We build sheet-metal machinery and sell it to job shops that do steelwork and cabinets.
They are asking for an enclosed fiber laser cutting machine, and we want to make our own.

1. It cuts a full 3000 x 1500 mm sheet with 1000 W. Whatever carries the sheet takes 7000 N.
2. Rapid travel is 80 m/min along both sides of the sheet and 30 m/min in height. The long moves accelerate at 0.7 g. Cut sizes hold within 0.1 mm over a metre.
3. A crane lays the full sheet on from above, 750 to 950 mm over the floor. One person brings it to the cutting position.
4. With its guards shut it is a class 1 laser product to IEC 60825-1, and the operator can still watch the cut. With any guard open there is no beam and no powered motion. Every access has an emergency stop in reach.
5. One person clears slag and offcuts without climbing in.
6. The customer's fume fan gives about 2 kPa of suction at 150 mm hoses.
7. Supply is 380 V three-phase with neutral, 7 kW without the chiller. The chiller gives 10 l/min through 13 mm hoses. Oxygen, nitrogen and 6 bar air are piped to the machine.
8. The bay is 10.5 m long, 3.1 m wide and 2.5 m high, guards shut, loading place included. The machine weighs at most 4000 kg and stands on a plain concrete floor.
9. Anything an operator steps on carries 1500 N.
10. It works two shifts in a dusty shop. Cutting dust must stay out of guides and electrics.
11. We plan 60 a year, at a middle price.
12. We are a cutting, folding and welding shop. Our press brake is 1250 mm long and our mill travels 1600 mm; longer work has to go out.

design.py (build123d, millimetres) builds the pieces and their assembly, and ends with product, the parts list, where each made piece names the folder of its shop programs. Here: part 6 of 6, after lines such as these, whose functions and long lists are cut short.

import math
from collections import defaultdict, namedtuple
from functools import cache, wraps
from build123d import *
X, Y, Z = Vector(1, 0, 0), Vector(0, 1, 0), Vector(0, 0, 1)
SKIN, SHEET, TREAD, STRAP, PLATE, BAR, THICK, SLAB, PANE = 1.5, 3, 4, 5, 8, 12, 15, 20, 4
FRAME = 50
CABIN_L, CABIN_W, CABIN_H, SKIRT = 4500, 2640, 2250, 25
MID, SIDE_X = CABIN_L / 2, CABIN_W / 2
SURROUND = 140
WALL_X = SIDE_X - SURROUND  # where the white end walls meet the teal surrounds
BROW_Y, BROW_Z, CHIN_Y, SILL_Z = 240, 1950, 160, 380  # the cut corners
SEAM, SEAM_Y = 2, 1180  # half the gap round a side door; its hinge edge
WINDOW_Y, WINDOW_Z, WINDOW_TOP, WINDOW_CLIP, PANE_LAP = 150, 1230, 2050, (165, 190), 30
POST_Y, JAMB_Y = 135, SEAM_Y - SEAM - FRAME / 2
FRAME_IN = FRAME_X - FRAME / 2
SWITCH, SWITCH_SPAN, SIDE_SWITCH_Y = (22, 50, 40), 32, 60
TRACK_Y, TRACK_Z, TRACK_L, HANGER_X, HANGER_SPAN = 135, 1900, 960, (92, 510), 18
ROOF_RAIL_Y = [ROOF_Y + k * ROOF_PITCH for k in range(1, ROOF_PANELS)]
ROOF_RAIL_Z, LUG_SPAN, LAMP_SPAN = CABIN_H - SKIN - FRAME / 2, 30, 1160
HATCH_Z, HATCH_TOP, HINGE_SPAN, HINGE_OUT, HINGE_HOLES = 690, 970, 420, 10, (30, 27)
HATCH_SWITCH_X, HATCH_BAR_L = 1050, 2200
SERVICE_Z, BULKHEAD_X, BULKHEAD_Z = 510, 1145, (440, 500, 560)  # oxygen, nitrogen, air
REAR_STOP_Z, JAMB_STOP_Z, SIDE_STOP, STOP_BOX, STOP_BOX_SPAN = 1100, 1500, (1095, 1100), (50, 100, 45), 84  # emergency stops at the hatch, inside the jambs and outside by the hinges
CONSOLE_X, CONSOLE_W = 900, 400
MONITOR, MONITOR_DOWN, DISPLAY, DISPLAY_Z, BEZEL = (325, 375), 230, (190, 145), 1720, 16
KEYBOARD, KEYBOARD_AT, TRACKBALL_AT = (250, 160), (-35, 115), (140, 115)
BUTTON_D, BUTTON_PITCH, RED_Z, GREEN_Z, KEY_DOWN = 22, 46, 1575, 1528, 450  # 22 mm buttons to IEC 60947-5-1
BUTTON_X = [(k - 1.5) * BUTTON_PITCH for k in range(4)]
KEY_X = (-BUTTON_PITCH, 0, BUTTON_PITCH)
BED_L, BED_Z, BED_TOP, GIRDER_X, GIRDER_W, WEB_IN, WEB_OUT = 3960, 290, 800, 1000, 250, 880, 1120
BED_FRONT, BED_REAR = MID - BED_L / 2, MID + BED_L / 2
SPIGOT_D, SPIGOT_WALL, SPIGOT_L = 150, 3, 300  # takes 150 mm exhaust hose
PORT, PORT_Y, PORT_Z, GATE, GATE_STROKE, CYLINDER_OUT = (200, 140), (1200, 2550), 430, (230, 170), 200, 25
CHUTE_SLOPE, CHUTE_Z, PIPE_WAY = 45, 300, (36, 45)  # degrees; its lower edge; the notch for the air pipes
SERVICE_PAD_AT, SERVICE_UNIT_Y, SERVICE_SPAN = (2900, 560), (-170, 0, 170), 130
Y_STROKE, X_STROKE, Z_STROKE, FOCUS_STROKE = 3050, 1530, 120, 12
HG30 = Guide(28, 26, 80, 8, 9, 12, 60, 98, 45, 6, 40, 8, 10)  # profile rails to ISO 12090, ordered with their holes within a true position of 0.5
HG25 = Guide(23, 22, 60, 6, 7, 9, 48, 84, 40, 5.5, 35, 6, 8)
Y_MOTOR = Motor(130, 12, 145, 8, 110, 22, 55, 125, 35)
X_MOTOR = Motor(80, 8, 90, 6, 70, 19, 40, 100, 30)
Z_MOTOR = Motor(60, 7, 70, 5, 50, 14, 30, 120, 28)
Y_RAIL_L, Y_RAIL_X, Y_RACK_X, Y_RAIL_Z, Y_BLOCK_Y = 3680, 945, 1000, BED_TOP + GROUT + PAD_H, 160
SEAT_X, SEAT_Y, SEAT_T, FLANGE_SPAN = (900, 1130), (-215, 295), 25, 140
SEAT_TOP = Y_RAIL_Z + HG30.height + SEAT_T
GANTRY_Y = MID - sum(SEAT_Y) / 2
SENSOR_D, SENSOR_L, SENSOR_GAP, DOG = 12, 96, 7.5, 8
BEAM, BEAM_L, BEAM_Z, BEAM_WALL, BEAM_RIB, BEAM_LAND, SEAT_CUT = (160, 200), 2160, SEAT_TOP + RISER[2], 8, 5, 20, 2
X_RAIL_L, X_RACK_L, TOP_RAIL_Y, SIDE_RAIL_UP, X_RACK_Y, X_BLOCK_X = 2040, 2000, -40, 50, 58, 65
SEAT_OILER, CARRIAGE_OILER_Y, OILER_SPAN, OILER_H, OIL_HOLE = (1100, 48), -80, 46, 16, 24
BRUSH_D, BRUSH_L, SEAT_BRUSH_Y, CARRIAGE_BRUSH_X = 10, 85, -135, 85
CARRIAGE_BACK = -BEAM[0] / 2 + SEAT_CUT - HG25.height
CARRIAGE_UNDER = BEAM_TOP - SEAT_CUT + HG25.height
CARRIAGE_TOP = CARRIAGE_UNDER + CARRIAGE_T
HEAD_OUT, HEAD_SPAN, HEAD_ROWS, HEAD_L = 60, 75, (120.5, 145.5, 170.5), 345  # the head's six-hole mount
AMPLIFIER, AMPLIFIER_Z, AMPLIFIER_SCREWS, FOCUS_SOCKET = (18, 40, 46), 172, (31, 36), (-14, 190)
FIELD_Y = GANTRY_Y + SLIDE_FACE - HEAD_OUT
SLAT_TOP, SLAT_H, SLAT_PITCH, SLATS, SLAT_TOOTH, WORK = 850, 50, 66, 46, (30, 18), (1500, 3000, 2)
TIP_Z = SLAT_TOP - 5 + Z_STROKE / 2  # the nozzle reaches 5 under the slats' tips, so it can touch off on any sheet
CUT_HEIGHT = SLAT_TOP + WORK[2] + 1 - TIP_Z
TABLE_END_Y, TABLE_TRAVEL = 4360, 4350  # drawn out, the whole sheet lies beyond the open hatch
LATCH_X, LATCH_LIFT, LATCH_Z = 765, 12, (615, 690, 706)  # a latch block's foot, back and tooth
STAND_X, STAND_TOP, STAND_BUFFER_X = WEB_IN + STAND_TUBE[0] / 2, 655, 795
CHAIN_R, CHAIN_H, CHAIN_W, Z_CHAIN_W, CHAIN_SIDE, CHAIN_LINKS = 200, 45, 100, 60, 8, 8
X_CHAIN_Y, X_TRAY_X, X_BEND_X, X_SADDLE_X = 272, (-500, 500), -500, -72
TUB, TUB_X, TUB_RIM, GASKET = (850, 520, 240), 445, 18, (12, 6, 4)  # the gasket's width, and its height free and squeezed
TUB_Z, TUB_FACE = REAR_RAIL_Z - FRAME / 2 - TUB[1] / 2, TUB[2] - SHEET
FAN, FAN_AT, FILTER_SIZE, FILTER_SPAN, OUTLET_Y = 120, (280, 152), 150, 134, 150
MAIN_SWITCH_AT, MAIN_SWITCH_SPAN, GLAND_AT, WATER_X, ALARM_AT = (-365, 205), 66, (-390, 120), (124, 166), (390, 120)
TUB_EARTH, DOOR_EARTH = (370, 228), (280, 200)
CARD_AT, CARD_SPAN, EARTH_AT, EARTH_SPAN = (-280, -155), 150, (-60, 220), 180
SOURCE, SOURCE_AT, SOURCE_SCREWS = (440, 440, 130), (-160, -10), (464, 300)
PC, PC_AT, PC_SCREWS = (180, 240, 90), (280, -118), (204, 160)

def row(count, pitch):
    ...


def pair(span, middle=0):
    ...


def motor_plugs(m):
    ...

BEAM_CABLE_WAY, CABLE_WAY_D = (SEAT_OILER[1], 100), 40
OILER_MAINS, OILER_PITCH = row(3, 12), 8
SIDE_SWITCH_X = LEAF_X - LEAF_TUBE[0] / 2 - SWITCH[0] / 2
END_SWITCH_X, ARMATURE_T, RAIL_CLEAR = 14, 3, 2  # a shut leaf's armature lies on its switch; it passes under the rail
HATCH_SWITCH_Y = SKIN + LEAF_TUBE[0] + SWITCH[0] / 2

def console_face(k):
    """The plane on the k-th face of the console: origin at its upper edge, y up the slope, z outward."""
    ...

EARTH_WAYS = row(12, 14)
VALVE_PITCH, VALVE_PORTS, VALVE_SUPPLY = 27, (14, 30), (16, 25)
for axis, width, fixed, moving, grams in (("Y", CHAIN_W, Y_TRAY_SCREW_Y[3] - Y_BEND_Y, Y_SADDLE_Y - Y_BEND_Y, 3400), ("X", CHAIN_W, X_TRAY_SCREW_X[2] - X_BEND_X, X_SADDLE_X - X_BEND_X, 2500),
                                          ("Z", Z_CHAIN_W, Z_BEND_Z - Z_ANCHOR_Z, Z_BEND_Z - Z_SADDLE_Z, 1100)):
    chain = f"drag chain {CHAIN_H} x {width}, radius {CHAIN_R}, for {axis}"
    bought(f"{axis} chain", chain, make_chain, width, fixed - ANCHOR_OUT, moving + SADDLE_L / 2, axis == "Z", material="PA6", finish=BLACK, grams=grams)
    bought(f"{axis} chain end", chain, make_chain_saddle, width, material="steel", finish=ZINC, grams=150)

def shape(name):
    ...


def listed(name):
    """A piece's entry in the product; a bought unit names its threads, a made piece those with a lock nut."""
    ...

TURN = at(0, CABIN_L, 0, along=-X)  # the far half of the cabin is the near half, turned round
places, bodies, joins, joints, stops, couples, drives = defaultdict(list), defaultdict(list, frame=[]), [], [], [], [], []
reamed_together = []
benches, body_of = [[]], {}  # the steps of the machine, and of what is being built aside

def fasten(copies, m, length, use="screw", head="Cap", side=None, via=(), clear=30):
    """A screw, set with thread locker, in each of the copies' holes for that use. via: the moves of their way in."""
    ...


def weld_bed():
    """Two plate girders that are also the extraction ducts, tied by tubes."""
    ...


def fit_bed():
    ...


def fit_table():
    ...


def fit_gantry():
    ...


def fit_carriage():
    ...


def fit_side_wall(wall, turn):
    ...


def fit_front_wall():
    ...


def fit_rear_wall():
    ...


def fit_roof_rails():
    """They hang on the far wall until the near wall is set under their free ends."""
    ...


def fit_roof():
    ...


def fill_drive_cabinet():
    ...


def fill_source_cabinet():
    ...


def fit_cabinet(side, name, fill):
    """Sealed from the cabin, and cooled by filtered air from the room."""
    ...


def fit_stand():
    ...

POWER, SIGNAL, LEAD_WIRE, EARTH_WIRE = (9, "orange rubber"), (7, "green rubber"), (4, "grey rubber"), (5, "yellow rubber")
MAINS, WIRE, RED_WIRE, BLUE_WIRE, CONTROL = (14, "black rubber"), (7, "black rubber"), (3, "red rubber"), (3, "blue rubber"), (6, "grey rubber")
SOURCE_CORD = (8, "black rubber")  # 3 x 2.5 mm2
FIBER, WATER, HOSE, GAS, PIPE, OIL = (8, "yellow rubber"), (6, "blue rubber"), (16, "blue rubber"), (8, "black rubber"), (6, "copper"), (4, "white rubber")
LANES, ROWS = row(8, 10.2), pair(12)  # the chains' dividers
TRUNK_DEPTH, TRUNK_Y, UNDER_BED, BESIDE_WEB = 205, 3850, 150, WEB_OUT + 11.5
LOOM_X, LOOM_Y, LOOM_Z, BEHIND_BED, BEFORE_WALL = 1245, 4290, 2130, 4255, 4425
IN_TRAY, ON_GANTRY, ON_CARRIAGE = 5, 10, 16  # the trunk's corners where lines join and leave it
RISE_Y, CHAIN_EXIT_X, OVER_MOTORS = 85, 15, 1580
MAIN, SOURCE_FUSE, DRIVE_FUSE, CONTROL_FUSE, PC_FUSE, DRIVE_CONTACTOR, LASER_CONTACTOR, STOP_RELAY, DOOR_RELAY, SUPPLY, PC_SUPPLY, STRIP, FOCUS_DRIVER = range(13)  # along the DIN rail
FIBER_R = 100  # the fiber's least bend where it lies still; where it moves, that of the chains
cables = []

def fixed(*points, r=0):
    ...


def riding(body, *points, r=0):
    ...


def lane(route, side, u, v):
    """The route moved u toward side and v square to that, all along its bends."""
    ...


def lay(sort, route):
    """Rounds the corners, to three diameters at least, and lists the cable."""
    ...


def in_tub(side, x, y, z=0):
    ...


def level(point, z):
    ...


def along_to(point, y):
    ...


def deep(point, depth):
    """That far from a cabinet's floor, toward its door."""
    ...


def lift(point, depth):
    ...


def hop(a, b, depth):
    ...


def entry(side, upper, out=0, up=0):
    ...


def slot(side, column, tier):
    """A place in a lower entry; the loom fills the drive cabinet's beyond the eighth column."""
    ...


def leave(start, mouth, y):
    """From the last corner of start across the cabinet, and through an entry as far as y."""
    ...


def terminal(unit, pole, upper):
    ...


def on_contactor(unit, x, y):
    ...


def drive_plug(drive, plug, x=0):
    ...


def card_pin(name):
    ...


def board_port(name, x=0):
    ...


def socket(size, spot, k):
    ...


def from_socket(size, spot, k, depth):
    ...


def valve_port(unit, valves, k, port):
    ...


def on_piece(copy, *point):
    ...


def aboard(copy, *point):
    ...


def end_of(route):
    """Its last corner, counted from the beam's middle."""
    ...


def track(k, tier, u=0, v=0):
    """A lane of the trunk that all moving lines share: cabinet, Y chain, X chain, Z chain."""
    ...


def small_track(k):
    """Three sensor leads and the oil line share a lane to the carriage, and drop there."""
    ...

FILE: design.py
def wire_axes():
    from_drives = lambda start, line: lift(start, TRUNK_DEPTH) + [(*line[0][:2], 0)] + line[1:]
    plug_of = lambda motor, copy, tier: aboard(copy, *motor_plugs(motor)[tier])
    tip = lambda k: aboard(f"Limit sensor-{k + 1}", 0, 0, SENSOR_L + 10)
    through_beam = lambda p, y, z: riding("gantry", (p.X, p.Y, 900), (p.X, y, 1000), (p.X, y, z), (-p.X, y, z))
    for tier, sort in enumerate((POWER, SIGNAL)):
        line, plug = track(7, tier)[:ON_GANTRY], plug_of(Y_MOTOR, "Y motor-1", tier)
        p = end_of(line)
        lay(sort, from_drives(drive_plug(0, tier), line) + riding("gantry", level(p, plug.Z), (p.X, plug.Y, plug.Z), plug))
        line, plug = track(6, tier)[:ON_GANTRY], plug_of(Y_MOTOR, "Y motor-2", tier)
        p = end_of(line)
        lay(sort, from_drives(drive_plug(1, tier), line) + through_beam(p, BEAM_CABLE_WAY[0] + ROWS[1 - tier], BEAM_Z + BEAM_CABLE_WAY[1] + 6) + riding("gantry", (-p.X, plug.Y, plug.Z), plug))
        line, plug = track(1 - tier, 0)[:ON_CARRIAGE], plug_of(X_MOTOR, "X motor-1", tier)
        p = end_of(line)
        lay(sort, from_drives(drive_plug(2, tier), line) + riding("carriage", (0, p.Y, p.Z), (0, p.Y, plug.Z), plug))
        line, plug, beside = track(tier, 1)[:ON_CARRIAGE], plug_of(Z_MOTOR, "Z motor-1", tier), -100 + 15 * tier
        p = end_of(line)
        lay(sort, from_drives(drive_plug(3, tier), line) + riding("carriage", (CHAIN_EXIT_X, p.Y, p.Z), (CHAIN_EXIT_X, p.Y, OVER_MOTORS), (CHAIN_EXIT_X, 170, OVER_MOTORS), (beside, 40, OVER_MOTORS),
                                                                  (beside, plug.Y, OVER_MOTORS), (beside, plug.Y, plug.Z), plug))
    for k in range(4):
        line, end = track(5, k % 2, 2.3 * (-1) ** (k // 2))[:ON_GANTRY], tip(k)
        p, high = end_of(line), 960 + 10 * (k % 2)
        way = riding("gantry", level(p, high), (p.X, end.Y, high)) if k < 2 else through_beam(p, BEAM_CABLE_WAY[0] + ROWS[1 - k % 2], BEAM_Z + BEAM_CABLE_WAY[1] - 6) + riding("gantry", (-p.X, end.Y, high))
        lay(LEAD_WIRE, from_drives(board_port(k), line) + way + riding("gantry", level(end, high), end))
    for k in range(3):
        line, end = small_track(k), tip(4 + k)
        way_in = [end] if k < 2 else [end + Y * 30, end]
        lay(LEAD_WIRE, from_drives(board_port(k + 4), line) + riding("carriage", level(way_in[0], end_of(line).Z), *way_in))
    head = lambda x, y, z: Vector(x, FIELD_Y - GANTRY_Y + y, TIP_Z + z)
    to_head = lambda end, z: riding("slide", level(end, z), end, r=60)
    upper, lower = (aboard("Height amplifier-1", -AMPLIFIER[0] / 2, 0, way * (AMPLIFIER[2] / 2 + 8)) for way in (1, -1))
    lay(SIGNAL, from_drives(card_pin("height"), track(4, 1)) + riding("slide", head(10, -40, 520), head(upper.X, -40, 400), upper + Z * 80, upper, r=60))
    lay(LEAD_WIRE, riding("slide", lower, level(lower, TIP_Z + 87)))  # the nozzle's short coax
    lay(SIGNAL, from_drives(terminal(FOCUS_DRIVER, 1, 1), track(2, None, 0, 8.5)) + riding("slide", head(90, FOCUS_SOCKET[0], 450), head(90, *FOCUS_SOCKET), head(44, *FOCUS_SOCKET)))
    line, port = track(4, 0), valve_port(0, 3, 0, 1)
    lay(GAS, fixed(port, level(port, 420), line[IN_TRAY][1] + Y * 220) + line[IN_TRAY:] + to_head(head(48, 0, 126), 1400))

    def from_source(start, line, mouth, y, low, r):
        x, _, z = line[IN_TRAY][1]
        return start + fixed(along_to(mouth, start[-1][1].Y), along_to(mouth, y), (mouth.X, y, low), (x, y, low), (x, y, z), r=r)

    for tier, x in enumerate(WATER_X):  # teed off the source's hoses
        line, tee = track(3, tier), in_tub(-1, x, -200, (SOURCE[2] + HOSE[0]) / 2)
        start = from_source(lift(tee, 200 + 8 * tier), line, entry(-1, 1, -30, ROWS[tier]), TRUNK_Y + 80 + 8 * tier, UNDER_BED, 60)
        lay(WATER, start + line[IN_TRAY:] + to_head(head(pair(38)[tier], 21, 271), 1420))
    spare = [in_tub(-1, SOURCE_AT[0] + 190 * x, SOURCE_AT[1] + 190 * y, SOURCE[2] + 4 + 3 * k) for k, (x, y) in enumerate([(0, 1), *[(1, 1), (1, -1), (-1, -1), (-1, 1)] * 2])]
    line, plug = track(2, None), head(0, 0, HEAD_L + 110)
    bent = lambda k: [(*line[k][:2], FIBER_R)]
    lay(FIBER, from_source(fixed(*spare, r=170), line, entry(-1, 1), TRUNK_Y + 120, UNDER_BED - 20, FIBER_R + 5) + line[IN_TRAY:ON_GANTRY - 1] + bent(ON_GANTRY - 1) + bent(ON_GANTRY + 1)
        + line[ON_GANTRY + 2:ON_CARRIAGE - 1] + riding("carriage", (X_SADDLE_X + 22, *tuple(end_of(line[:ON_CARRIAGE]))[1:]), r=FIBER_R) + bent(ON_CARRIAGE + 1) + line[ON_CARRIAGE + 2:-1]
        + riding("slide", level(end_of(line), 1530), level(plug, 1415), plug, r=CHAIN_R))


def wire_oil():
    """The main line runs from the pump through all three distributors, which meter to each block and each rack's brush. The Z guides and the ball nut are greased by hand."""
    main = lambda copy, k: aboard(copy, OILER_MAINS[k], 0, OILER_H + 6)
    outlet = lambda copy, count, k: aboard(copy, row(count, OILER_PITCH)[k], OILER_H / 2 + 6, OILER_H / 2)
    brush = lambda n: aboard(f"Oil brush-{n}", 0, 0, BRUSH_L)
    line, on_carriage, through_beam = small_track(3), "Carriage oiler-1", BEAM_Z + BEAM_CABLE_WAY[1]
    pump, p, first, last_port = Vector(line[IN_TRAY][1].X, SERVICE_PAD_AT[0] + SERVICE_UNIT_Y[2], SERVICE_PAD_AT[1] - 100), end_of(line[:ON_GANTRY]), main("Oiler-1", 0), main("Oiler-1", 2)
    lay(OIL, fixed(pump, level(pump, line[IN_TRAY][1].Z)) + line[IN_TRAY:ON_GANTRY] + riding("gantry", level(p, 935), level(first, 935), first))
    lay(OIL, riding("gantry", last_port, level(last_port, 950), level(p, 950)) + line[ON_GANTRY:] + riding("carriage", level(main(on_carriage, 1), end_of(line).Z), main(on_carriage, 1)))
    lay(OIL, riding("gantry", main("Oiler-1", 1), level(main("Oiler-1", 1), through_beam), level(main("Oiler-2", 1), through_beam), main("Oiler-2", 1)))
    for n, side in ((1, 1), (2, -1)):
        ports, z = [outlet(f"Oiler-{n}", 3, k) for k in range(3)], SEAT_TOP - SEAT_T - 11
        for port, way in ((ports[0], side), (ports[2], -side)):
            out = port + X * side * 26
            lay(OIL, riding("gantry", port, out, level(out, z), (side * Y_RAIL_X, out.Y, z), (side * Y_RAIL_X, way * (Y_BLOCK_Y - HG30.block_l / 2), z)))
        out, z = ports[1] + X * side * 26, SEAT_TOP + 35
        lay(OIL, riding("gantry", ports[1], out, level(out, z), (out.X, SEAT_BRUSH_Y, z), level(brush(n), z), brush(n)))
    for k in (0, 1, 3, 4):
        start, z = outlet(on_carriage, 5, k), CARRIAGE_UNDER - 9
        x = math.copysign(5, start.X)
        y, onward = (TOP_RAIL_Y - 4, []) if k in (1, 3) else (TOP_RAIL_Y + 4, [(x, CARRIAGE_BACK + 9, z), (x, CARRIAGE_BACK + 9, BEAM_Z + SIDE_RAIL_UP)])
        route = [start, (x, y, start.Z), (x, y, z), *onward]
        lay(OIL, riding("carriage", *route, (math.copysign(X_BLOCK_X - HG25.block_l / 2, x), *route[-1][1:])))
    start, z = outlet(on_carriage, 5, 2), CARRIAGE_TOP + 52
    lay(OIL, riding("carriage", start, start + Y * 16, level(start + Y * 16, z), (CARRIAGE_BRUSH_X, start.Y + 16, z), level(brush(3), z), brush(3)))


def link(k, start, end):
    """The k-th of the lines that cross from the drives' cabinet to the source's, just inside the rear wall."""
    y = BEFORE_WALL - 10 * (k // 4)
    return leave(start, slot(1, k // 4, k % 4), y) + leave(end, slot(-1, k // 4, k % 4), y)[::-1]


def wire_cabinets():
    gland, switch = (lambda y: in_tub(1, GLAND_AT[0], y, GLAND_AT[1])), lambda x, y: in_tub(1, MAIN_SWITCH_AT[0] + x, MAIN_SWITCH_AT[1] + y, 70)
    supply_side = switch(GLAND_AT[0] - MAIN_SWITCH_AT[0], -15)
    lay(MAINS, fixed(gland(-TUB[1] / 2 - 55), deep(supply_side, GLAND_AT[1]), supply_side))
    lay(MAINS, hop(switch(18, 15), terminal(MAIN, 1, 1), 165))
    for k, (a, b) in enumerate([wire for k in range(3) for wire in (((MAIN, k, 0), (DRIVE_FUSE, k, 0)), ((DRIVE_FUSE, k, 1), (DRIVE_CONTACTOR, k, 0)))]
                               + [((MAIN, 2, 0), (SOURCE_FUSE, 1, 0)), ((SOURCE_FUSE, 1, 1), (LASER_CONTACTOR, 1, 0)), ((MAIN, 1, 0), (CONTROL_FUSE, 0, 0)), ((MAIN, 1, 0), (PC_FUSE, 0, 0)),
                                  ((CONTROL_FUSE, 0, 1), (SUPPLY, 0, 1)), ((PC_FUSE, 0, 1), (PC_SUPPLY, 0, 1))]):
        lay((4, "brown rubber"), hop(terminal(*a), terminal(*b), 122 + 5 * k))
    for k, (a, b) in enumerate([((MAIN, 3, 0), (STRIP, 0, 0)), ((STRIP, 1, 0), (SOURCE_FUSE, 0, 0)), ((SOURCE_FUSE, 0, 1), (LASER_CONTACTOR, 0, 0))]):  # neutral
        lay((4, BLUE_WIRE[1]), hop(terminal(*a), terminal(*b), 185 + 5 * k))
    for k, unit in enumerate((SUPPLY, PC_SUPPLY)):
        lay(BLUE_WIRE, hop(terminal(unit, 1, 1), terminal(STRIP, k, 1), 130 + 5 * k))
        for pole, sort in enumerate((RED_WIRE, BLUE_WIRE)):
            lay(sort, hop(terminal(unit, pole, 0), terminal(STRIP, 2 + 2 * k + pole, 0), 125 + 8 * k + 4 * pole))
    for pole, sort in enumerate((RED_WIRE, BLUE_WIRE)):
        loads = (terminal(STOP_RELAY, pole, 0), card_pin(("plus", "minus")[pole]), terminal(FOCUS_DRIVER, pole, 0), board_port("supply", pair(5)[pole]), terminal(DOOR_RELAY, pole, 0))
        for k, load in enumerate(loads):
            behind_stop = k > 1 and pole == 0
            lay(sort, hop(terminal(STOP_RELAY, 5, 1) if behind_stop else terminal(STRIP, 6 + 2 * k + pole, 0), load, 166 + 8 * k + 4 * pole))
        for k, (relay, unit) in enumerate(((STOP_RELAY, DRIVE_CONTACTOR), (DOOR_RELAY, LASER_CONTACTOR))):
            lay(sort, hop(terminal(relay, 4, pole), on_contactor(unit, 0, pair(30)[pole]), 130 + 5 * k))
    for k, (relay, unit) in enumerate(((STOP_RELAY, DRIVE_CONTACTOR), (DOOR_RELAY, LASER_CONTACTOR))):  # a welded contactor keeps its relay from resetting
        lay(LEAD_WIRE, hop(on_contactor(unit, 15, 0), terminal(relay, 2, 0), 140 + 5 * k))
    lay(LEAD_WIRE, hop(terminal(STOP_RELAY, 3, 0), card_pin("stop"), 175))  # the instant contacts, at which the card brakes all axes
    lay(LEAD_WIRE, hop(terminal(DOOR_RELAY, 3, 0), board_port(7), 180))
    lay(LEAD_WIRE, hop(board_port("brake"), terminal(DOOR_RELAY, 2, 1), 185))  # the delayed ones: the Z brake, and both channels of safe torque off
    lay(LEAD_WIRE, hop(terminal(DOOR_RELAY, 5, 1), drive_plug(3, 0, 6), 190))
    for k in range(4):
        lay(LEAD_WIRE, hop(drive_plug(k + 1, 3, 4) if k < 3 else terminal(DOOR_RELAY, 5, 0), drive_plug(k, 3, -4), 180))
        lay(WIRE, hop(terminal(DRIVE_CONTACTOR, k % 3, 1), drive_plug(k, 2), 188 + 8 * k))  # neutral and earth are cores of this lead
        lay(LEAD_WIRE, hop(drive_plug(k, 1, 6), in_tub(1, CARD_AT[0] - 23, CARD_AT[1] + row(4, 30)[k], 50), 210 + 4 * k))
    lay(CONTROL, hop(board_port("card"), card_pin("board"), 85))
    lay(LEAD_WIRE, hop(card_pin("focus"), terminal(FOCUS_DRIVER, 2, 0), 195))
    fan = lambda side: in_tub(side, FAN_AT[0], 12 - TUB[1] / 2, FAN_AT[1] + FAN / 2)
    to_fan = lambda side: fixed(fan(side), deep(fan(side), 229), deep(fan(side) + Z * 80, 229))
    lay(LEAD_WIRE, lift(terminal(STRIP, 13, 1), 229) + to_fan(1)[::-1])
    alarm = fixed(*[in_tub(-1, ALARM_AT[0], y, ALARM_AT[1]) for y in (-TUB[1] / 2 - 55, -40)])
    links = ((SOURCE_CORD, terminal(LASER_CONTACTOR, 1, 1), from_socket(SOURCE, SOURCE_AT, 2, 170)), (CONTROL, card_pin("source"), from_socket(SOURCE, SOURCE_AT, 3, 178)),
             (LEAD_WIRE, terminal(DOOR_RELAY, 3, 1), from_socket(SOURCE, SOURCE_AT, 3, 186)),  # the source's interlock
             (CONTROL, terminal(STRIP, 4, 1), from_socket(PC, PC_AT, 0, 140)), (CONTROL, card_pin("computer"), from_socket(PC, PC_AT, 1, 148)),
             (LEAD_WIRE, terminal(STRIP, 11, 1), to_fan(-1)), (CONTROL, card_pin("chiller"), alarm))  # the chiller's flow and temperature contact
    for k, (sort, start, end) in enumerate(links):
        lay(sort, link(k, lift(start, 172 + 7 * k), end))
    for k, x in enumerate(WATER_X):  # the chiller's flow and return, 10 l/min
        mouth = socket(SOURCE, SOURCE_AT, k)
        corner = Vector(in_tub(-1, x, 0).X, mouth.Y, mouth.Z)
        lay(HOSE, fixed(mouth, corner, level(corner, TUB_Z - TUB[1] / 2 - 55)))


def loom(k):
    """A lane of the loom that runs up the rear corner, forward under the roof and down into the console."""
    mouth, inner = entry(1, 0, 33), WALL_X - 60
    middle = fixed(mouth, along_to(mouth, LOOM_Y), (LOOM_X, LOOM_Y, mouth.Z), (LOOM_X, LOOM_Y, LOOM_Z), (LOOM_X, 450, LOOM_Z), (LOOM_X, 450, 1700), (inner, 300, 1700), (inner, 30, 1700), r=60)
    return lane(middle, Z, row(3, 8)[k % 3], row(4, 8)[k // 3])


def into_loom(start, k):
    return leave(lift(start, 135 + 7 * k), loom(k)[0][1], CABIN_L) + loom(k)[1:]


def wire_earth():
    """The supply's earth core goes straight to the bar, and from there a lead to each weldment that carries a cable."""
    bar = lambda k: in_tub(1, EARTH_AT[0] + EARTH_WAYS[k], EARTH_AT[1], 12)
    bed, far, near, front, rear, drive_tub, drive_door, source_tub, source_door = (on_piece(f"Earth stud-{k + 1}", 0, 0, 5.5) for k in range(9))
    to_lug = lambda stud, way, body="frame": [(body, stud + way * reach, 0) for reach in (40, 5.5)]
    out = lambda k, column, tier, y: leave(lift(bar(k), 128 + 6 * k), slot(1, column, tier), y)
    lay(EARTH_WIRE, fixed(in_tub(1, GLAND_AT[0] + MAINS[0] / 2, 140, GLAND_AT[1]), in_tub(1, GLAND_AT[0] + 50, 165, GLAND_AT[1]), deep(bar(0), GLAND_AT[1]), bar(0)))
    line = out(1, 2, 0, bed.Y)
    lay(EARTH_WIRE, line + fixed(level(line[-1][1], bed.Z)) + to_lug(bed, -X))
    for k, stud in ((2, near), (3, far)):
        line = out(k, k + 1, 0, stud.Y)
        lay(EARTH_WIRE, line + fixed(level(line[-1][1], stud.Z + 65), stud + Z * 65) + to_lug(stud, Z))
    line = out(4, 7, 3, rear.Y)
    lay(EARTH_WIRE, line + fixed(level(rear, line[-1][1].Z)) + to_lug(rear, -Z))
    line = into_loom(bar(5), 9)[:-1]
    corner = along_to(line[-1][1], front.Y)
    lay(EARTH_WIRE, line + fixed(corner, level(corner, front.Z), front + X * 5.5))
    for k, unit in enumerate((SUPPLY, PC_SUPPLY)):
        lay(EARTH_WIRE, hop(terminal(unit, 3, 1), bar(9 + k), 125))
    lay(EARTH_WIRE, lift(bar(11), 60) + fixed(deep(drive_tub + X * 40, 60)) + to_lug(drive_tub, X))
    lay(EARTH_WIRE, link(7, lift(bar(6), 221), to_lug(source_tub, -X)[::-1] + fixed(deep(source_tub - X * 40, 195))))
    for side, door, tub_stud, door_stud in ((1, "drive cabinet", drive_tub, drive_door), (-1, "source cabinet", source_tub, source_door)):  # it twists along the hinge
        inward, by_hinge = X * side, lambda y, z: in_tub(side, side * (TUB[0] / 2 - 30), y, z)
        lay(EARTH_WIRE, to_lug(tub_stud, -inward)[::-1] + fixed(deep(tub_stud - inward * 40, 185), by_hinge(-120, 185), by_hinge(-120, 222))
            + [(door, by_hinge(DOOR_EARTH[1], 226), 0)] + to_lug(door_stud, -inward, door))


def wire_services():
    beside = WEB_OUT + 45
    for k, high in enumerate(BULKHEAD_Z):  # oxygen, nitrogen, air
        z, port = 390 + 10 * k, valve_port(0, 3, 2 - k, 1) if k < 2 else Vector(WEB_OUT + PLATE + VALVE_SUPPLY[1], SERVICE_PAD_AT[0] + SERVICE_SPAN / 2 - 2, SERVICE_PAD_AT[1] + VALVE_SUPPLY[0])
        end = fixed(level(port, z), port) if k < 2 else fixed(level(port + Y * 32, z), port + Y * 32, port)
        lay(GAS, fixed((BULKHEAD_X, CABIN_L + 80, high), (BULKHEAD_X, TRUNK_Y, high), (beside, TRUNK_Y - 400, z), (beside, port.Y + 200, z)) + end)
    # The gas block's coils, then its set-point and pressure switch; the air valves; the oil pump, then its level switch
    for k, (start, unit, y, top) in enumerate(((board_port("gas"), 0, -VALVE_PITCH, 22), (card_pin("gas"), 0, VALVE_PITCH, 22), (board_port("air"), 1, VALVE_PITCH / 2, 22),
                                               (board_port("oil"), 2, -30, 60), (card_pin("oil level"), 2, 0, 60))):
        end, z = Vector(WEB_OUT + PLATE + 60, SERVICE_PAD_AT[0] + SERVICE_UNIT_Y[unit] + y, SERVICE_PAD_AT[1] + top), 698 - 7 * k
        line = leave(lift(start, 150 + 7 * k), slot(1, 5 + k // 3, k % 3), BEHIND_BED + 7 * (k // 3))
        p = line[-1][1]
        lay(CONTROL, line + fixed((BESIDE_WEB, p.Y, p.Z), (BESIDE_WEB, p.Y, z), (BESIDE_WEB, end.Y + 150, z), level(end, z), end))
    for k in range(8):  # two copper pipes to each damper: under the bed, and along the web, outside the field and under the table's side
        port, end = valve_port(1, 4, k // 2, k % 2), on_piece(f"Damper cylinder-{k // 2 + 1}", 30, 0, (12, 268)[k % 2])
        y, z, low = 3262 + 7 * k, 445 - 4 * k, CHUTE_Z + 10 + 7 * (k % 4)
        lay(PIPE, fixed(port, level(port, z), (BESIDE_WEB, y, z), (BESIDE_WEB, y, 230), (end.X, y, 230), (end.X, y, low), level(end, low), end))


def wire_console():
    screen, desk = (Plane(Pos(CONSOLE_X, 0, 0) * console_face(k).location) for k in (1, 2))

    def from_pc(n, k):
        onward = loom((0, 1, 2, 11)[k])
        line, p = leave(from_socket(PC, PC_AT, n, 156 + 8 * k), slot(-1, 2, k), LOOM_Y + 60), onward[1][1]
        return line + fixed((line[-1][1].X + 150, p.Y, 375 - 8 * k), (p.X - 100, p.Y, 375 - 8 * k), p + X * 80) + onward[2:]

    def in_pillar(line, z, x):
        p = line[-1][1]
        return line + fixed(level(p, z), (x, p.Y, z))

    back = screen.from_local_coords((0, -330, -28))
    lay(CONTROL, in_pillar(from_pc(2, 0), back.Z, back.X) + fixed(back))
    ball, keys = (desk.from_local_coords((x, -down, 0)) for x, down in (TRACKBALL_AT, KEYBOARD_AT))
    for k, end in ((1, ball), (2, keys)):
        lay(LEAD_WIRE, in_pillar(from_pc(3, k), 990, CONSOLE_X + 10 * k) + fixed((CONSOLE_X + 10 * k, -25, 990), (end.X, -40, 915), end - desk.z_dir * 30, end))
    display = Vector(CONSOLE_X + DISPLAY[0] / 2 - BEZEL - 1, 20, DISPLAY_Z - 45)
    line = into_loom(terminal(STRIP, 5, 1), 3)
    lay(CONTROL, line + fixed(level(line[-1][1], display.Z - 35), display + X * 50, display))
    video = display + Z * 20
    lay(CONTROL, from_pc(2, 3) + fixed(video + X * 50, video))
    loop, inlet = Vector(2 * CONSOLE_X - display.X, display.Y, display.Z), back - X * 40  # the display's 24 V goes on to the monitor
    beside, behind = loop - X * 40, along_to(inlet, loop.Y)
    lay(CONTROL, fixed(loop, beside, level(beside, inlet.Z + 150), behind + Z * 70, behind, inlet))
    for k, z, start in ((4, RED_Z, terminal(STOP_RELAY, 0, 1)), (5, GREEN_Z, card_pin("buttons"))):
        side = Vector(CONSOLE_X + BUTTON_X[-1] + 7, 27, z)
        line = into_loom(start, k)
        lay(CONTROL, line + fixed(level(line[-1][1], z), side + X * 60, side))
        for x in BUTTON_X[:-1]:
            lay(LEAD_WIRE, fixed((CONSOLE_X + x + 7, 27, z), (CONSOLE_X + x + BUTTON_PITCH - 7, 27, z)))
    key = lambda x: screen.from_local_coords((x, -KEY_DOWN, -27))
    lay(LEAD_WIRE, fixed((CONSOLE_X + BUTTON_X[0] - 7, 27, GREEN_Z), (CONSOLE_X - 92, 27, GREEN_Z), (CONSOLE_X - 92, 27, key(0).Z), key(-92), key(KEY_X[0] - 7)))
    for x in KEY_X[:-1]:
        lay(LEAD_WIRE, fixed(key(x + 7), key(x + BUTTON_PITCH - 7)))
    for k, y in zip((6, 7), ROOF_RAIL_Y[::2]):
        line, end = into_loom(terminal(STRIP, 11 + k, 1), k)[:-4], Vector(LAMP_SPAN / 2 - 20, y, ROOF_RAIL_Z - FRAME / 2 - 20)
        lay(CONTROL, line + fixed(along_to(line[-1][1], y), end + X * 200, end))


def wire_guards():
    """Two loops of two channels each: the door switches, and the stop buttons, which lie in series with the console's."""
    high, rear_y, inside = LOOM_Z - 25, CABIN_L - 450, SIDE_SWITCH_X - 55
    down_rear = lambda x: fixed((x, rear_y, high), (x, BEFORE_WALL, BROW_Z - 100))
    back_to = lambda relay, pole, column, x: leave(lift(terminal(relay, pole, 1), 160 + 5 * column), slot(1, column, 3), BEFORE_WALL) + fixed((x, BEFORE_WALL, slot(1, column, 3).Z))
    wall = lambda s, way, edge: Vector(s * SIDE_SWITCH_X, MID + way * (SIDE_SWITCH_Y + edge * SWITCH[1] / 2), WINDOW_TOP - 22)
    front = lambda s, y: Vector(s * END_SWITCH_X, TRACK_Y + SWITCH[1] / 2 + y, TRACK_Z - 20)
    off_wall = lambda s, way: fixed(wall(s, way, 1), wall(s, way, 1) + Y * way * 30, wall(s, way, 1) + Vector(-s * 55, way * 90), level(wall(s, way, 1) + Vector(-s * 55, way * 90), high))

    def off_hatch(s, way, y=BEFORE_WALL):
        end = Vector(s * (HATCH_SWITCH_X + way * SWITCH[1] / 2), CABIN_L - HATCH_SWITCH_Y, HATCH_Z - SEAM + SWITCH[2] / 2)
        return fixed(end, end + X * s * way * 45, along_to(end + X * s * way * 45, y))

    lay(LEAD_WIRE, into_loom(terminal(DOOR_RELAY, 0, 1), 8)[:-4] + off_wall(1, 1)[::-1])
    for s in (1, -1):
        lay(LEAD_WIRE, fixed(wall(s, 1, -1), wall(s, -1, -1)))
        lay(LEAD_WIRE, off_wall(s, -1) + fixed((s * inside, 430, high), (front(s, 0).X, 430, high), front(s, 60), front(s, 0)))
    lay(LEAD_WIRE, fixed(*[front(s, y) - Z * 10 for s, y in ((1, 0), (1, 25), (-1, 25), (-1, 0))]))
    end = off_hatch(-1, 1)
    lay(LEAD_WIRE, off_wall(-1, 1) + fixed((-inside, rear_y, high)) + down_rear(end[-1][1].X) + end[::-1])
    left, right = (off_hatch(s, -1, BEFORE_WALL + 10) for s in (-1, 1))
    lay(LEAD_WIRE, left + fixed(*[level(line[-1][1], 615) for line in (left, right)]) + right[::-1])  # under the table's way
    end = off_hatch(1, 1)
    lay(LEAD_WIRE, back_to(DOOR_RELAY, 1, 6, end[-1][1].X) + end[::-1])

    def off_box(s, rear, outer):
        """Up from a box's gland, past the door's check arm, to the top rail."""
        way = Y * (2 * rear - 1)
        gland = Vector(s * (FRAME_IN - STOP_BOX[2] / 2), MID, JAMB_STOP_Z + STOP_BOX[1] / 2 + 14) + way * (MID - JAMB_Y + pair(24)[outer])
        return fixed(gland, gland + Z * 100, gland + way * 60 + Z * 300, level(gland + way * 60, high))

    def off_side_stop(s, rear, up):
        """In from the button outside a side wall and past the waist rail: up to the top rail, or else to the outer gland of the box inside."""
        gland = off_box(s, rear, 1)[0][1]
        end = Vector(s * (SIDE_X - 27), MID, SIDE_STOP[1] + 7) + Y * (2 * rear - 1) * (MID - SIDE_STOP[0] + pair(8)[up])
        top = Vector(gland.X, end.Y, high if up else gland.Z + 50)
        return fixed(end, end + Z * 40, end + Z * 40 - X * s * 35, top, *([] if up else [level(gland, top.Z), gland]))

    button = lambda s, x: Vector(s * WALL_X / 2 + x, CABIN_L - 27, REAR_STOP_Z)
    off_button = lambda s, way: fixed(button(s, 7 * way), button(s, 40 * way), along_to(button(s, 40 * way), BEFORE_WALL))
    lay(LEAD_WIRE, into_loom(terminal(STOP_RELAY, 2, 1), 10)[:-4] + off_side_stop(1, 1, 1)[::-1])
    for s in (1, -1):
        lay(LEAD_WIRE, off_box(s, 1, 0) + off_box(s, 0, 0)[::-1])
        for rear in (1, 0):
            lay(LEAD_WIRE, off_side_stop(s, rear, 0))
    far, near = off_side_stop(1, 0, 1), off_side_stop(-1, 0, 1)
    lay(LEAD_WIRE, far + fixed(*[along_to(line[-1][1], 415) for line in (far, near)]) + near[::-1])
    line, end = off_side_stop(-1, 1, 1), off_button(-1, -1)
    lay(LEAD_WIRE, line + fixed(along_to(line[-1][1], rear_y + 10)) + down_rear(end[-1][1].X) + end[::-1])
    lay(LEAD_WIRE, off_button(-1, 1) + off_button(1, -1)[::-1])
    lay(LEAD_WIRE, back_to(STOP_RELAY, 1, 5, STAND_X) + fixed((STAND_X, BEFORE_WALL, REAR_STOP_Z)) + off_button(1, 1)[::-1])


def copies(name):
    return [place * shape(name) for place in places[name]]


if __name__ == "__main__":
    weld_bed()
    fit_bed()
    fit_table()
    fit_gantry()
    fit_carriage()
    fit_side_wall("far", Location())
    near_lugs = fit_roof_rails()
    fit_side_wall("near", TURN)
    fasten(near_lugs, 6, 16, side=X, via=[X * SURROUND])
    fit_front_wall()
    fit_rear_wall()
    fit_roof()
    fit_cabinet(1, "Drive", fill_drive_cabinet)
    fit_cabinet(-1, "Source", fill_source_cabinet)
    fit_stand()
    wire_axes()
    wire_oil()
    wire_cabinets()
    wire_earth()
    wire_services()
    wire_console()
    wire_guards()

    assembly = Compound(children=[
        *copies("Floor plate"),  # Floor plate
        *copies("Girder bottom"),  # Girder bottom
        *copies("Inner web"),  # Inner web
        *copies("Roller nut"),  # Roller nut
        *copies("Damper guide"),  # Damper guide
        *copies("Cylinder lug"),  # Cylinder lug
        *copies("Cross duct"),  # Cross duct
        *copies("Front chute"),  # Front chute
        *copies("Rear chute"),  # Rear chute
        *copies("Centre wall"),  # Centre wall
        *copies("Cross wall"),  # Cross wall
        *copies("Cross member"),  # Cross member
        *copies("Spine"),  # Spine
        *copies("Cross cap"),  # Cross cap
        *copies("Spine cap"),  # Spine cap
        *copies("Latch block"),  # Latch block
        *copies("Outer web"),  # Outer web
        *copies("Girder top"),  # Girder top
        *copies("Deck"),  # Deck
        *copies("Rivet nut M6"),  # Rivet nut M6
        *copies("Front end plate"),  # Front end plate
        *copies("Rear end plate"),  # Rear end plate
        *copies("Exhaust spigot"),  # Exhaust spigot
        *copies("Tray bracket"),  # Tray bracket
        *copies("Service pad"),  # Service pad
        *copies("Earth stud"),  # Earth stud
        *copies("Toothed washer"),  # Toothed washer
        *copies("Earth nut"),  # Earth nut
        *copies("Drawer runner"),  # Drawer runner
        *copies("Drawer guide"),  # Drawer guide
        *copies("Drawer stop"),  # Drawer stop
        *copies("Leg"),  # Leg
        *copies("Foot plate"),  # Foot plate
        *copies("Nut M20"),  # Nut M20
        *copies("Levelling foot"),  # Levelling foot
        *copies("Gas valves"),  # Gas valves
        *copies("Cap screw M6x12"),  # Cap screw M6x12
        *copies("Air valves"),  # Air valves
        *copies("Oil pump"),  # Oil pump
        *copies("Damper cylinder"),  # Damper cylinder
        *copies("Damper rod"),  # Damper rod
        *copies("Nose nut"),  # Nose nut
        *copies("Rod nut"),  # Rod nut
        *copies("Damper gate"),  # Damper gate
        *copies("Table roller"),  # Table roller
        *copies("Buffer"),  # Buffer
        *copies("Table buffer"),  # Table buffer
        *copies("Nut M8"),  # Nut M8
        *copies("Ball unit"),  # Ball unit
        *copies("Cap screw M6x16"),  # Cap screw M6x16
        *copies("Scrap drawer"),  # Scrap drawer
        *copies("Drawer bearer"),  # Drawer bearer
        *copies("Drawer pull"),  # Drawer pull
        *copies("Weld nut"),  # Weld nut
        *copies("Castor fork"),  # Castor fork
        *copies("Castor wheel"),  # Castor wheel
        *copies("Rail pad"),  # Rail pad
        *copies("Jack screw"),  # Jack screw
        *copies("Cap screw M10x25"),  # Cap screw M10x25
        *copies("Pad grout"),  # Pad grout
        *copies("Pad dowel"),  # Pad dowel
        *copies("Limit dog"),  # Limit dog
        *copies("Y rail"),  # Y rail
        *copies("Cap screw M8x25"),  # Cap screw M8x25
        *copies("Y rack"),  # Y rack
        *copies("Cap screw M6x30"),  # Cap screw M6x30
        *copies("Buffer post"),  # Buffer post
        *copies("Y absorber"),  # Y absorber
        *copies("Y absorber nut"),  # Y absorber nut
        *copies("Table side"),  # Table side
        *copies("Table cross tube"),  # Table cross tube
        *copies("Table end tube"),  # Table end tube
        *copies("Slat comb"),  # Slat comb
        *copies("Latch body"),  # Latch body
        *copies("Latch pin"),  # Latch pin
        *copies("Handle bar"),  # Handle bar
        *copies("Handle post"),  # Handle post
        *copies("Handle cap"),  # Handle cap
        *copies("Cap screw M8x20"),  # Cap screw M8x20
        *copies("Slat"),  # Slat
        *copies("Work sheet"),  # Work sheet
        *copies("Y block"),  # Y block
        *copies("Right seat foot"),  # Right seat foot
        *copies("Seat riser"),  # Seat riser
        *copies("Cap screw M10x30"),  # Cap screw M10x30
        *copies("Bellows flange"),  # Bellows flange
        *copies("Oiler"),  # Oiler
        *copies("Cap screw M5x25"),  # Cap screw M5x25
        *copies("Limit sensor"),  # Limit sensor
        *copies("Thin nut M12"),  # Thin nut M12
        *copies("Oil brush"),  # Oil brush
        *copies("Left seat foot"),  # Left seat foot
        *copies("Chain tray"),  # Chain tray
        *copies("Button screw M5x8"),  # Button screw M5x8
        *copies("Y chain"),  # Y chain
        *copies("Y chain end"),  # Y chain end
        *copies("Button screw M5x10"),  # Button screw M5x10
        *copies("Chain arm"),  # Chain arm
        *copies("Cap screw M6x10"),  # Cap screw M6x10
        *copies("Beam"),  # Beam
        *copies("Beam dowel"),  # Beam dowel
        *copies("Y reducer plate"),  # Y reducer plate
        *copies("Y reducer"),  # Y reducer
        *copies("Y reducer output"),  # Y reducer output
        *copies("Y motor"),  # Y motor
        *copies("Y rotor"),  # Y rotor
        *copies("Y pinion"),  # Y pinion
        *copies("Set screw"),  # Set screw
        *copies("Washer M8"),  # Washer M8
        *copies("Cap screw M8x30"),  # Cap screw M8x30
        *copies("X rail"),  # X rail
        *copies("Cap screw M6x25"),  # Cap screw M6x25
        *copies("X rack"),  # X rack
        *copies("X block"),  # X block
        *copies("Beam end plate"),  # Beam end plate
        *copies("Beam grommet"),  # Beam grommet
        *copies("Beam buffer post"),  # Beam buffer post
        *copies("X absorber"),  # X absorber
        *copies("X absorber nut"),  # X absorber nut
        *copies("Tray strap"),  # Tray strap
        *copies("Carriage top"),  # Carriage top
        *copies("Cap screw M6x20"),  # Cap screw M6x20
        *copies("Carriage plate"),  # Carriage plate
        *copies("Z dowel"),  # Z dowel
        *copies("Carriage oiler"),  # Carriage oiler
        *copies("X reducer plate"),  # X reducer plate
        *copies("X reducer"),  # X reducer
        *copies("X reducer output"),  # X reducer output
        *copies("X motor"),  # X motor
        *copies("X rotor"),  # X rotor
        *copies("X pinion"),  # X pinion
        *copies("Z rail"),  # Z rail
        *copies("Cap screw M4x20"),  # Cap screw M4x20
        *copies("Z block"),  # Z block
        *copies("Ball screw"),  # Ball screw
        *copies("Ball nut"),  # Ball nut
        *copies("Nut block"),  # Nut block
        *copies("Cap screw M5x20"),  # Cap screw M5x20
        *copies("Nut buffer"),  # Nut buffer
        *copies("Upper housing"),  # Upper housing
        *copies("Thrust bearing outer"),  # Thrust bearing outer
        *copies("Thrust bearing inner"),  # Thrust bearing inner
        *copies("Screw lock nut"),  # Screw lock nut
        *copies("Bearing cap"),  # Bearing cap
        *copies("Cap screw M4x10"),  # Cap screw M4x10
        *copies("Foot bearing inner"),  # Foot bearing inner
        *copies("Foot bearing outer"),  # Foot bearing outer
        *copies("Lower housing"),  # Lower housing
        *copies("Cap screw M5x45"),  # Cap screw M5x45
        *copies("Coupling"),  # Coupling
        *copies("Motor plate"),  # Motor plate
        *copies("Z motor"),  # Z motor
        *copies("Z rotor"),  # Z rotor
        *copies("Cap screw M5x16"),  # Cap screw M5x16
        *copies("Z slide"),  # Z slide
        *copies("Cap screw M4x25"),  # Cap screw M4x25
        *copies("Z flag"),  # Z flag
        *copies("Head body"),  # Head body
        *copies("Window drawer"),  # Window drawer
        *copies("Ceramic ring"),  # Ceramic ring
        *copies("Lock ring"),  # Lock ring
        *copies("Nozzle"),  # Nozzle
        *copies("Fiber plug"),  # Fiber plug
        *copies("Lens carrier"),  # Lens carrier
        *copies("Height amplifier"),  # Height amplifier
        *copies("Cap screw M3x25"),  # Cap screw M3x25
        *copies("Right carriage cheek"),  # Right carriage cheek
        *copies("Countersunk screw M5x16"),  # Countersunk screw M5x16
        *copies("Left carriage cheek"),  # Left carriage cheek
        *copies("X chain"),  # X chain
        *copies("X chain end"),  # X chain end
        *copies("Chain deck"),  # Chain deck
        *copies("Rivet nut M5"),  # Rivet nut M5
        *copies("Z chain strap"),  # Z chain strap
        *copies("Z chain"),  # Z chain
        *copies("Z chain end"),  # Z chain end
        *copies("Button screw M5x12"),  # Button screw M5x12
        *copies("Z cover"),  # Z cover
        *copies("Button screw M6x12"),  # Button screw M6x12
        *copies("X bellows"),  # X bellows
        *copies("Y bellows"),  # Y bellows
        *copies("Front side panel"),  # Front side panel
        *copies("Rear side panel"),  # Rear side panel
        *copies("Side header"),  # Side header
        *copies("Top rail"),  # Top rail
        *copies("Corner post"),  # Corner post
        *copies("Jamb post"),  # Jamb post
        *copies("Bottom rail"),  # Bottom rail
        *copies("Waist rail"),  # Waist rail
        *copies("Pivot plate"),  # Pivot plate
        *copies("Hinge skirt"),  # Hinge skirt
        *copies("Wall skirt"),  # Wall skirt
        *copies("Door skirt"),  # Door skirt
        *copies("End skirt"),  # End skirt
        *copies("Door stop"),  # Door stop
        *copies("End rim"),  # End rim
        *copies("Top rim"),  # Top rim
        *copies("Surround cheek"),  # Surround cheek
        *copies("Front side pane"),  # Front side pane
        *copies("Rear side pane"),  # Rear side pane
        *copies("Door switch"),  # Door switch
        *copies("Stop box"),  # Stop box
        *copies("Cable holder"),  # Cable holder
        *copies("Side door skin"),  # Side door skin
        *copies("Side door rail"),  # Side door rail
        *copies("Side door outer stile"),  # Side door outer stile
        *copies("Side door meeting stile"),  # Side door meeting stile
        *copies("Handle sleeve"),  # Handle sleeve
        *copies("Side door waist"),  # Side door waist
        *copies("Door check"),  # Door check
        *copies("Side door pane"),  # Side door pane
        *copies("Cap screw M8x40"),  # Cap screw M8x40
        *copies("Side seal"),  # Side seal
        *copies("Pivot bush"),  # Pivot bush
        *copies("Top seal"),  # Top seal
        *copies("Lower pivot pin"),  # Lower pivot pin
        *copies("Pivot set screw"),  # Pivot set screw
        *copies("Upper pivot pin"),  # Upper pivot pin
        *copies("Inlet baffle"),  # Inlet baffle
        *copies("Cap screw M10x20"),  # Cap screw M10x20
        *copies("Roof rail"),  # Roof rail
        *copies("Roof lug"),  # Roof lug
        *copies("Lamp"),  # Lamp
        *copies("Sill"),  # Sill
        *copies("Right pillar"),  # Right pillar
        *copies("Left pillar"),  # Left pillar
        *copies("Door header"),  # Door header
        *copies("Pillar bevel"),  # Pillar bevel
        *copies("Brow bevel"),  # Brow bevel
        *copies("Wall cheek"),  # Wall cheek
        *copies("Sill rail"),  # Sill rail
        *copies("Track tube"),  # Track tube
        *copies("Rivet nut M4"),  # Rivet nut M4
        *copies("Brow rail"),  # Brow rail
        *copies("Console skin"),  # Console skin
        *copies("Console belly"),  # Console belly
        *copies("Console side"),  # Console side
        *copies("Console back"),  # Console back
        *copies("Monitor"),  # Monitor

        *copies("Button screw M4x6"),  # Button screw M4x6
        *copies("Green button"),  # Green button
        *copies("Panel nut"),  # Panel nut
        *copies("Keyboard"),  # Keyboard
        *copies("Trackball"),  # Trackball
        *copies("Status display"),  # Status display
        *copies("Red button"),  # Red button
        *copies("Emergency stop"),  # Emergency stop
        *copies("Sill seal"),  # Sill seal
        *copies("End door skin"),  # End door skin
        *copies("End door rail"),  # End door rail
        *copies("End door top rail"),  # End door top rail
        *copies("End door outer stile"),  # End door outer stile
        *copies("End door meeting stile"),  # End door meeting stile
        *copies("End door waist"),  # End door waist
        *copies("End door toe"),  # End door toe
        *copies("End door lap"),  # End door lap
        *copies("End door pane"),  # End door pane
        *copies("Pillar seal"),  # Pillar seal
        *copies("End seal"),  # End seal
        *copies("Door guide"),  # Door guide
        *copies("Door rail"),  # Door rail
        *copies("Door block"),  # Door block
        *copies("Door hanger"),  # Door hanger
        *copies("Door striker"),  # Door striker
        *copies("Armature mount"),  # Armature mount
        *copies("Armature"),  # Armature
        *copies("Cap screw M4x8"),  # Cap screw M4x8
        *copies("Stair rib"),  # Stair rib
        *copies("Stair half"),  # Stair half
        *copies("Stair side"),  # Stair side
        *copies("Stair sole"),  # Stair sole
        *copies("Nut M10"),  # Nut M10
        *copies("Stair foot"),  # Stair foot
        *copies("Rear rail"),  # Rear rail
        *copies("Hinge rail"),  # Hinge rail
        *copies("Rear mullion"),  # Rear mullion
        *copies("Rear upper panel"),  # Rear upper panel
        *copies("Rear service panel"),  # Rear service panel
        *copies("Rear vent panel"),  # Rear vent panel
        *copies("Rear pane"),  # Rear pane
        *copies("Bulkhead"),  # Bulkhead
        *copies("Bulkhead nut"),  # Bulkhead nut
        *copies("Hatch seal"),  # Hatch seal
        *copies("Hatch skin"),  # Hatch skin
        *copies("Hatch top bar"),  # Hatch top bar
        *copies("Hatch bottom bar"),  # Hatch bottom bar
        *copies("Hatch foot seal"),  # Hatch foot seal
        *copies("Hinge fixed leaf"),  # Hinge fixed leaf
        *copies("Hinge moving leaf"),  # Hinge moving leaf
        *copies("Roof panel"),  # Roof panel
        *copies("Drive tub"),  # Drive tub
        *copies("Tub end"),  # Tub end
        *copies("Tub rim"),  # Tub rim
        *copies("Tub hanger"),  # Tub hanger
        *copies("Cabinet hinge fixed leaf"),  # Cabinet hinge fixed leaf
        *copies("Grommet"),  # Grommet
        *copies("Supply gland"),  # Supply gland
        *copies("Gland nut"),  # Gland nut
        *copies("Servo drive"),  # Servo drive
        *copies("Main switch"),  # Main switch
        *copies("Cap screw M5x12"),  # Cap screw M5x12
        *copies("Wire duct"),  # Wire duct
        *copies("Din rail"),  # Din rail
        *copies("Motion card"),  # Motion card
        *copies("Earth bar"),  # Earth bar
        *copies("Main breaker"),  # Main breaker
        *copies("Source breaker"),  # Source breaker
        *copies("Drive breaker"),  # Drive breaker
        *copies("Control breaker"),  # Control breaker
        *copies("Contactor"),  # Contactor
        *copies("Safety relay"),  # Safety relay
        *copies("Power supply"),  # Power supply
        *copies("Terminals"),  # Terminals
        *copies("Focus driver"),  # Focus driver
        *copies("Standoff"),  # Standoff
        *copies("Interface board"),  # Interface board
        *copies("Cap screw M3x6"),  # Cap screw M3x6
        *copies("Fan"),  # Fan
        *copies("Cap screw M4x12"),  # Cap screw M4x12
        *copies("Drive door"),  # Drive door
        *copies("Cabinet hinge moving leaf"),  # Cabinet hinge moving leaf
        *copies("Cabinet gasket"),  # Cabinet gasket
        *copies("Air filter"),  # Air filter
        *copies("Main switch knob"),  # Main switch knob
        *copies("Cabinet hinge pin"),  # Cabinet hinge pin
        *copies("Lock body"),  # Lock body
        *copies("Lock cam"),  # Lock cam
        *copies("Button screw M4x12"),  # Button screw M4x12
        *copies("Source tub"),  # Source tub
        *copies("Water bulkhead"),  # Water bulkhead
        *copies("Water bulkhead nut"),  # Water bulkhead nut
        *copies("Alarm gland"),  # Alarm gland
        *copies("Laser source"),  # Laser source
        *copies("Computer"),  # Computer
        *copies("Source door"),  # Source door
        *copies("Stand tie"),  # Stand tie
        *copies("Stand leg"),  # Stand leg
        *copies("Stand rail"),  # Stand rail
        *copies("Roller lug"),  # Roller lug
        *copies("Stand flange"),  # Stand flange
        *copies("Table stop"),  # Table stop
        *copies("Stand latch block"),  # Stand latch block
    ])

    doors = {j["name"]: j["range"][1] for j in joints if "door" in j["name"]}
    opened = {**doors, "hatch": 90, "table latch": LATCH_LIFT}
    product = {
        "name": "Enclosed fiber laser cutting machine",
        "yearly": 60,
        "pieces": {name: listed(name) for name in places},
        "bodies": bodies,
        "joins": joins,
        "tolerances": {"together": reamed_together},
        "joints": joints,
        "stops": stops,
        "couples": couples,
        "drives": drives,
        "tools": [{"on": "Z slide-1", "at": [0, FIELD_Y, TIP_Z], "payload_kg": 2.5}],
        "slings": [[f"Y bellows-{k}", "frame", "gantry"] for k in (1, 2, 3, 4)] + [[f"X bellows-{k}", "gantry", "carriage"] for k in (1, 2)],
        # 3 x 380 V and neutral, 32 A: gland, main switch, main breaker; the earth core goes straight to the earth bar. From the main breaker:
        #   220 V, 16 A a phase through the drive breaker and contactor to four drives (7.6 A, 18 A peak): Y right, Y left, X, Z; each has an orange motor and a green encoder cable.
        #   220 V, 20 A through the source breaker and the laser contactor to the laser source.
        #   220 V, 6 A through each control breaker to a 24 V, 10 A supply, and on to the terminal strip.
        # 24 V machine rail: stop relay, fans, lamps, and through the motion card the buttons and the height amplifier (green cable; a 55 mm coax joins it to the nozzle).
        # 24 V behind the stop relay's delayed contacts: drive contactor, door relay, focus driver (green cable to the head's focus socket), interface board (fused 3 A).
        # 24 V control rail: computer, status display and from it the monitor; each screen has its video lead from the computer.
        # Interface board in: seven limit sensors (grey leads) and the door relay; out: Z brake (through the door relay, then a pair in the Z motor cable), gas valves, air valves, oil pump.
        # Motion card out: 0-10 V to the proportional valve, step and direction to the focus driver; in: gas pressure switch, oil level, chiller, stop relay. Each of these stops the cut.
        # Any of eleven stop buttons drops the stop relay: the card brakes, and 0.3 s later the drive contactor, the door relay and the gas valves drop.
        "cables": cables,
        "order": benches[0],
        "show": [
            {"move": opened, "seconds": 0.5},
            {"move": {"table": TABLE_TRAVEL}, "seconds": 0.7},
            {"move": {"table": 0}, "seconds": 0.7},
            {"move": dict.fromkeys(opened, 0), "seconds": 0.5},
            {"move": {"gantry": -800, "carriage": -650, "slide": Z_STROKE / 2}, "seconds": 0.7},
            {"move": {"gantry": 750, "carriage": 650}, "seconds": 1.3},
            {"move": {"slide": CUT_HEIGHT, "focus": -3, "damper 2": GATE_STROKE}, "seconds": 0.7},
            *[{"move": side, "seconds": 0.3, "steady": True} for side in ({"carriage": 575}, {"gantry": 675}, {"carriage": 650}, {"gantry": 750})],
            {"move": {"gantry": 0, "carriage": 0, "slide": 0, "focus": 0, "damper 2": 0}, "seconds": 0.7},
        ],
        "carries": [{"on": [f"Slat-{k + 1}" for k in range(SLATS)], "newtons": 7000}, {"on": ["Stair half-1"], "newtons": 1500}],
        "spec": {"grams": 4_000_000, "volts": 380, "watts": 7000,
                 "flows": [{"of": "air", "bar": 0.02, "in": [WEB_IN + PLATE / 2, PORT_Y[0], PORT_Z], "out": [GIRDER_X, BED_REAR + SPIGOT_L, SERVICE_Z], "open": {"damper 1": GATE_STROKE}, "bore": 120}]},  # the exhaust fan's suction, given as a pressure
    }
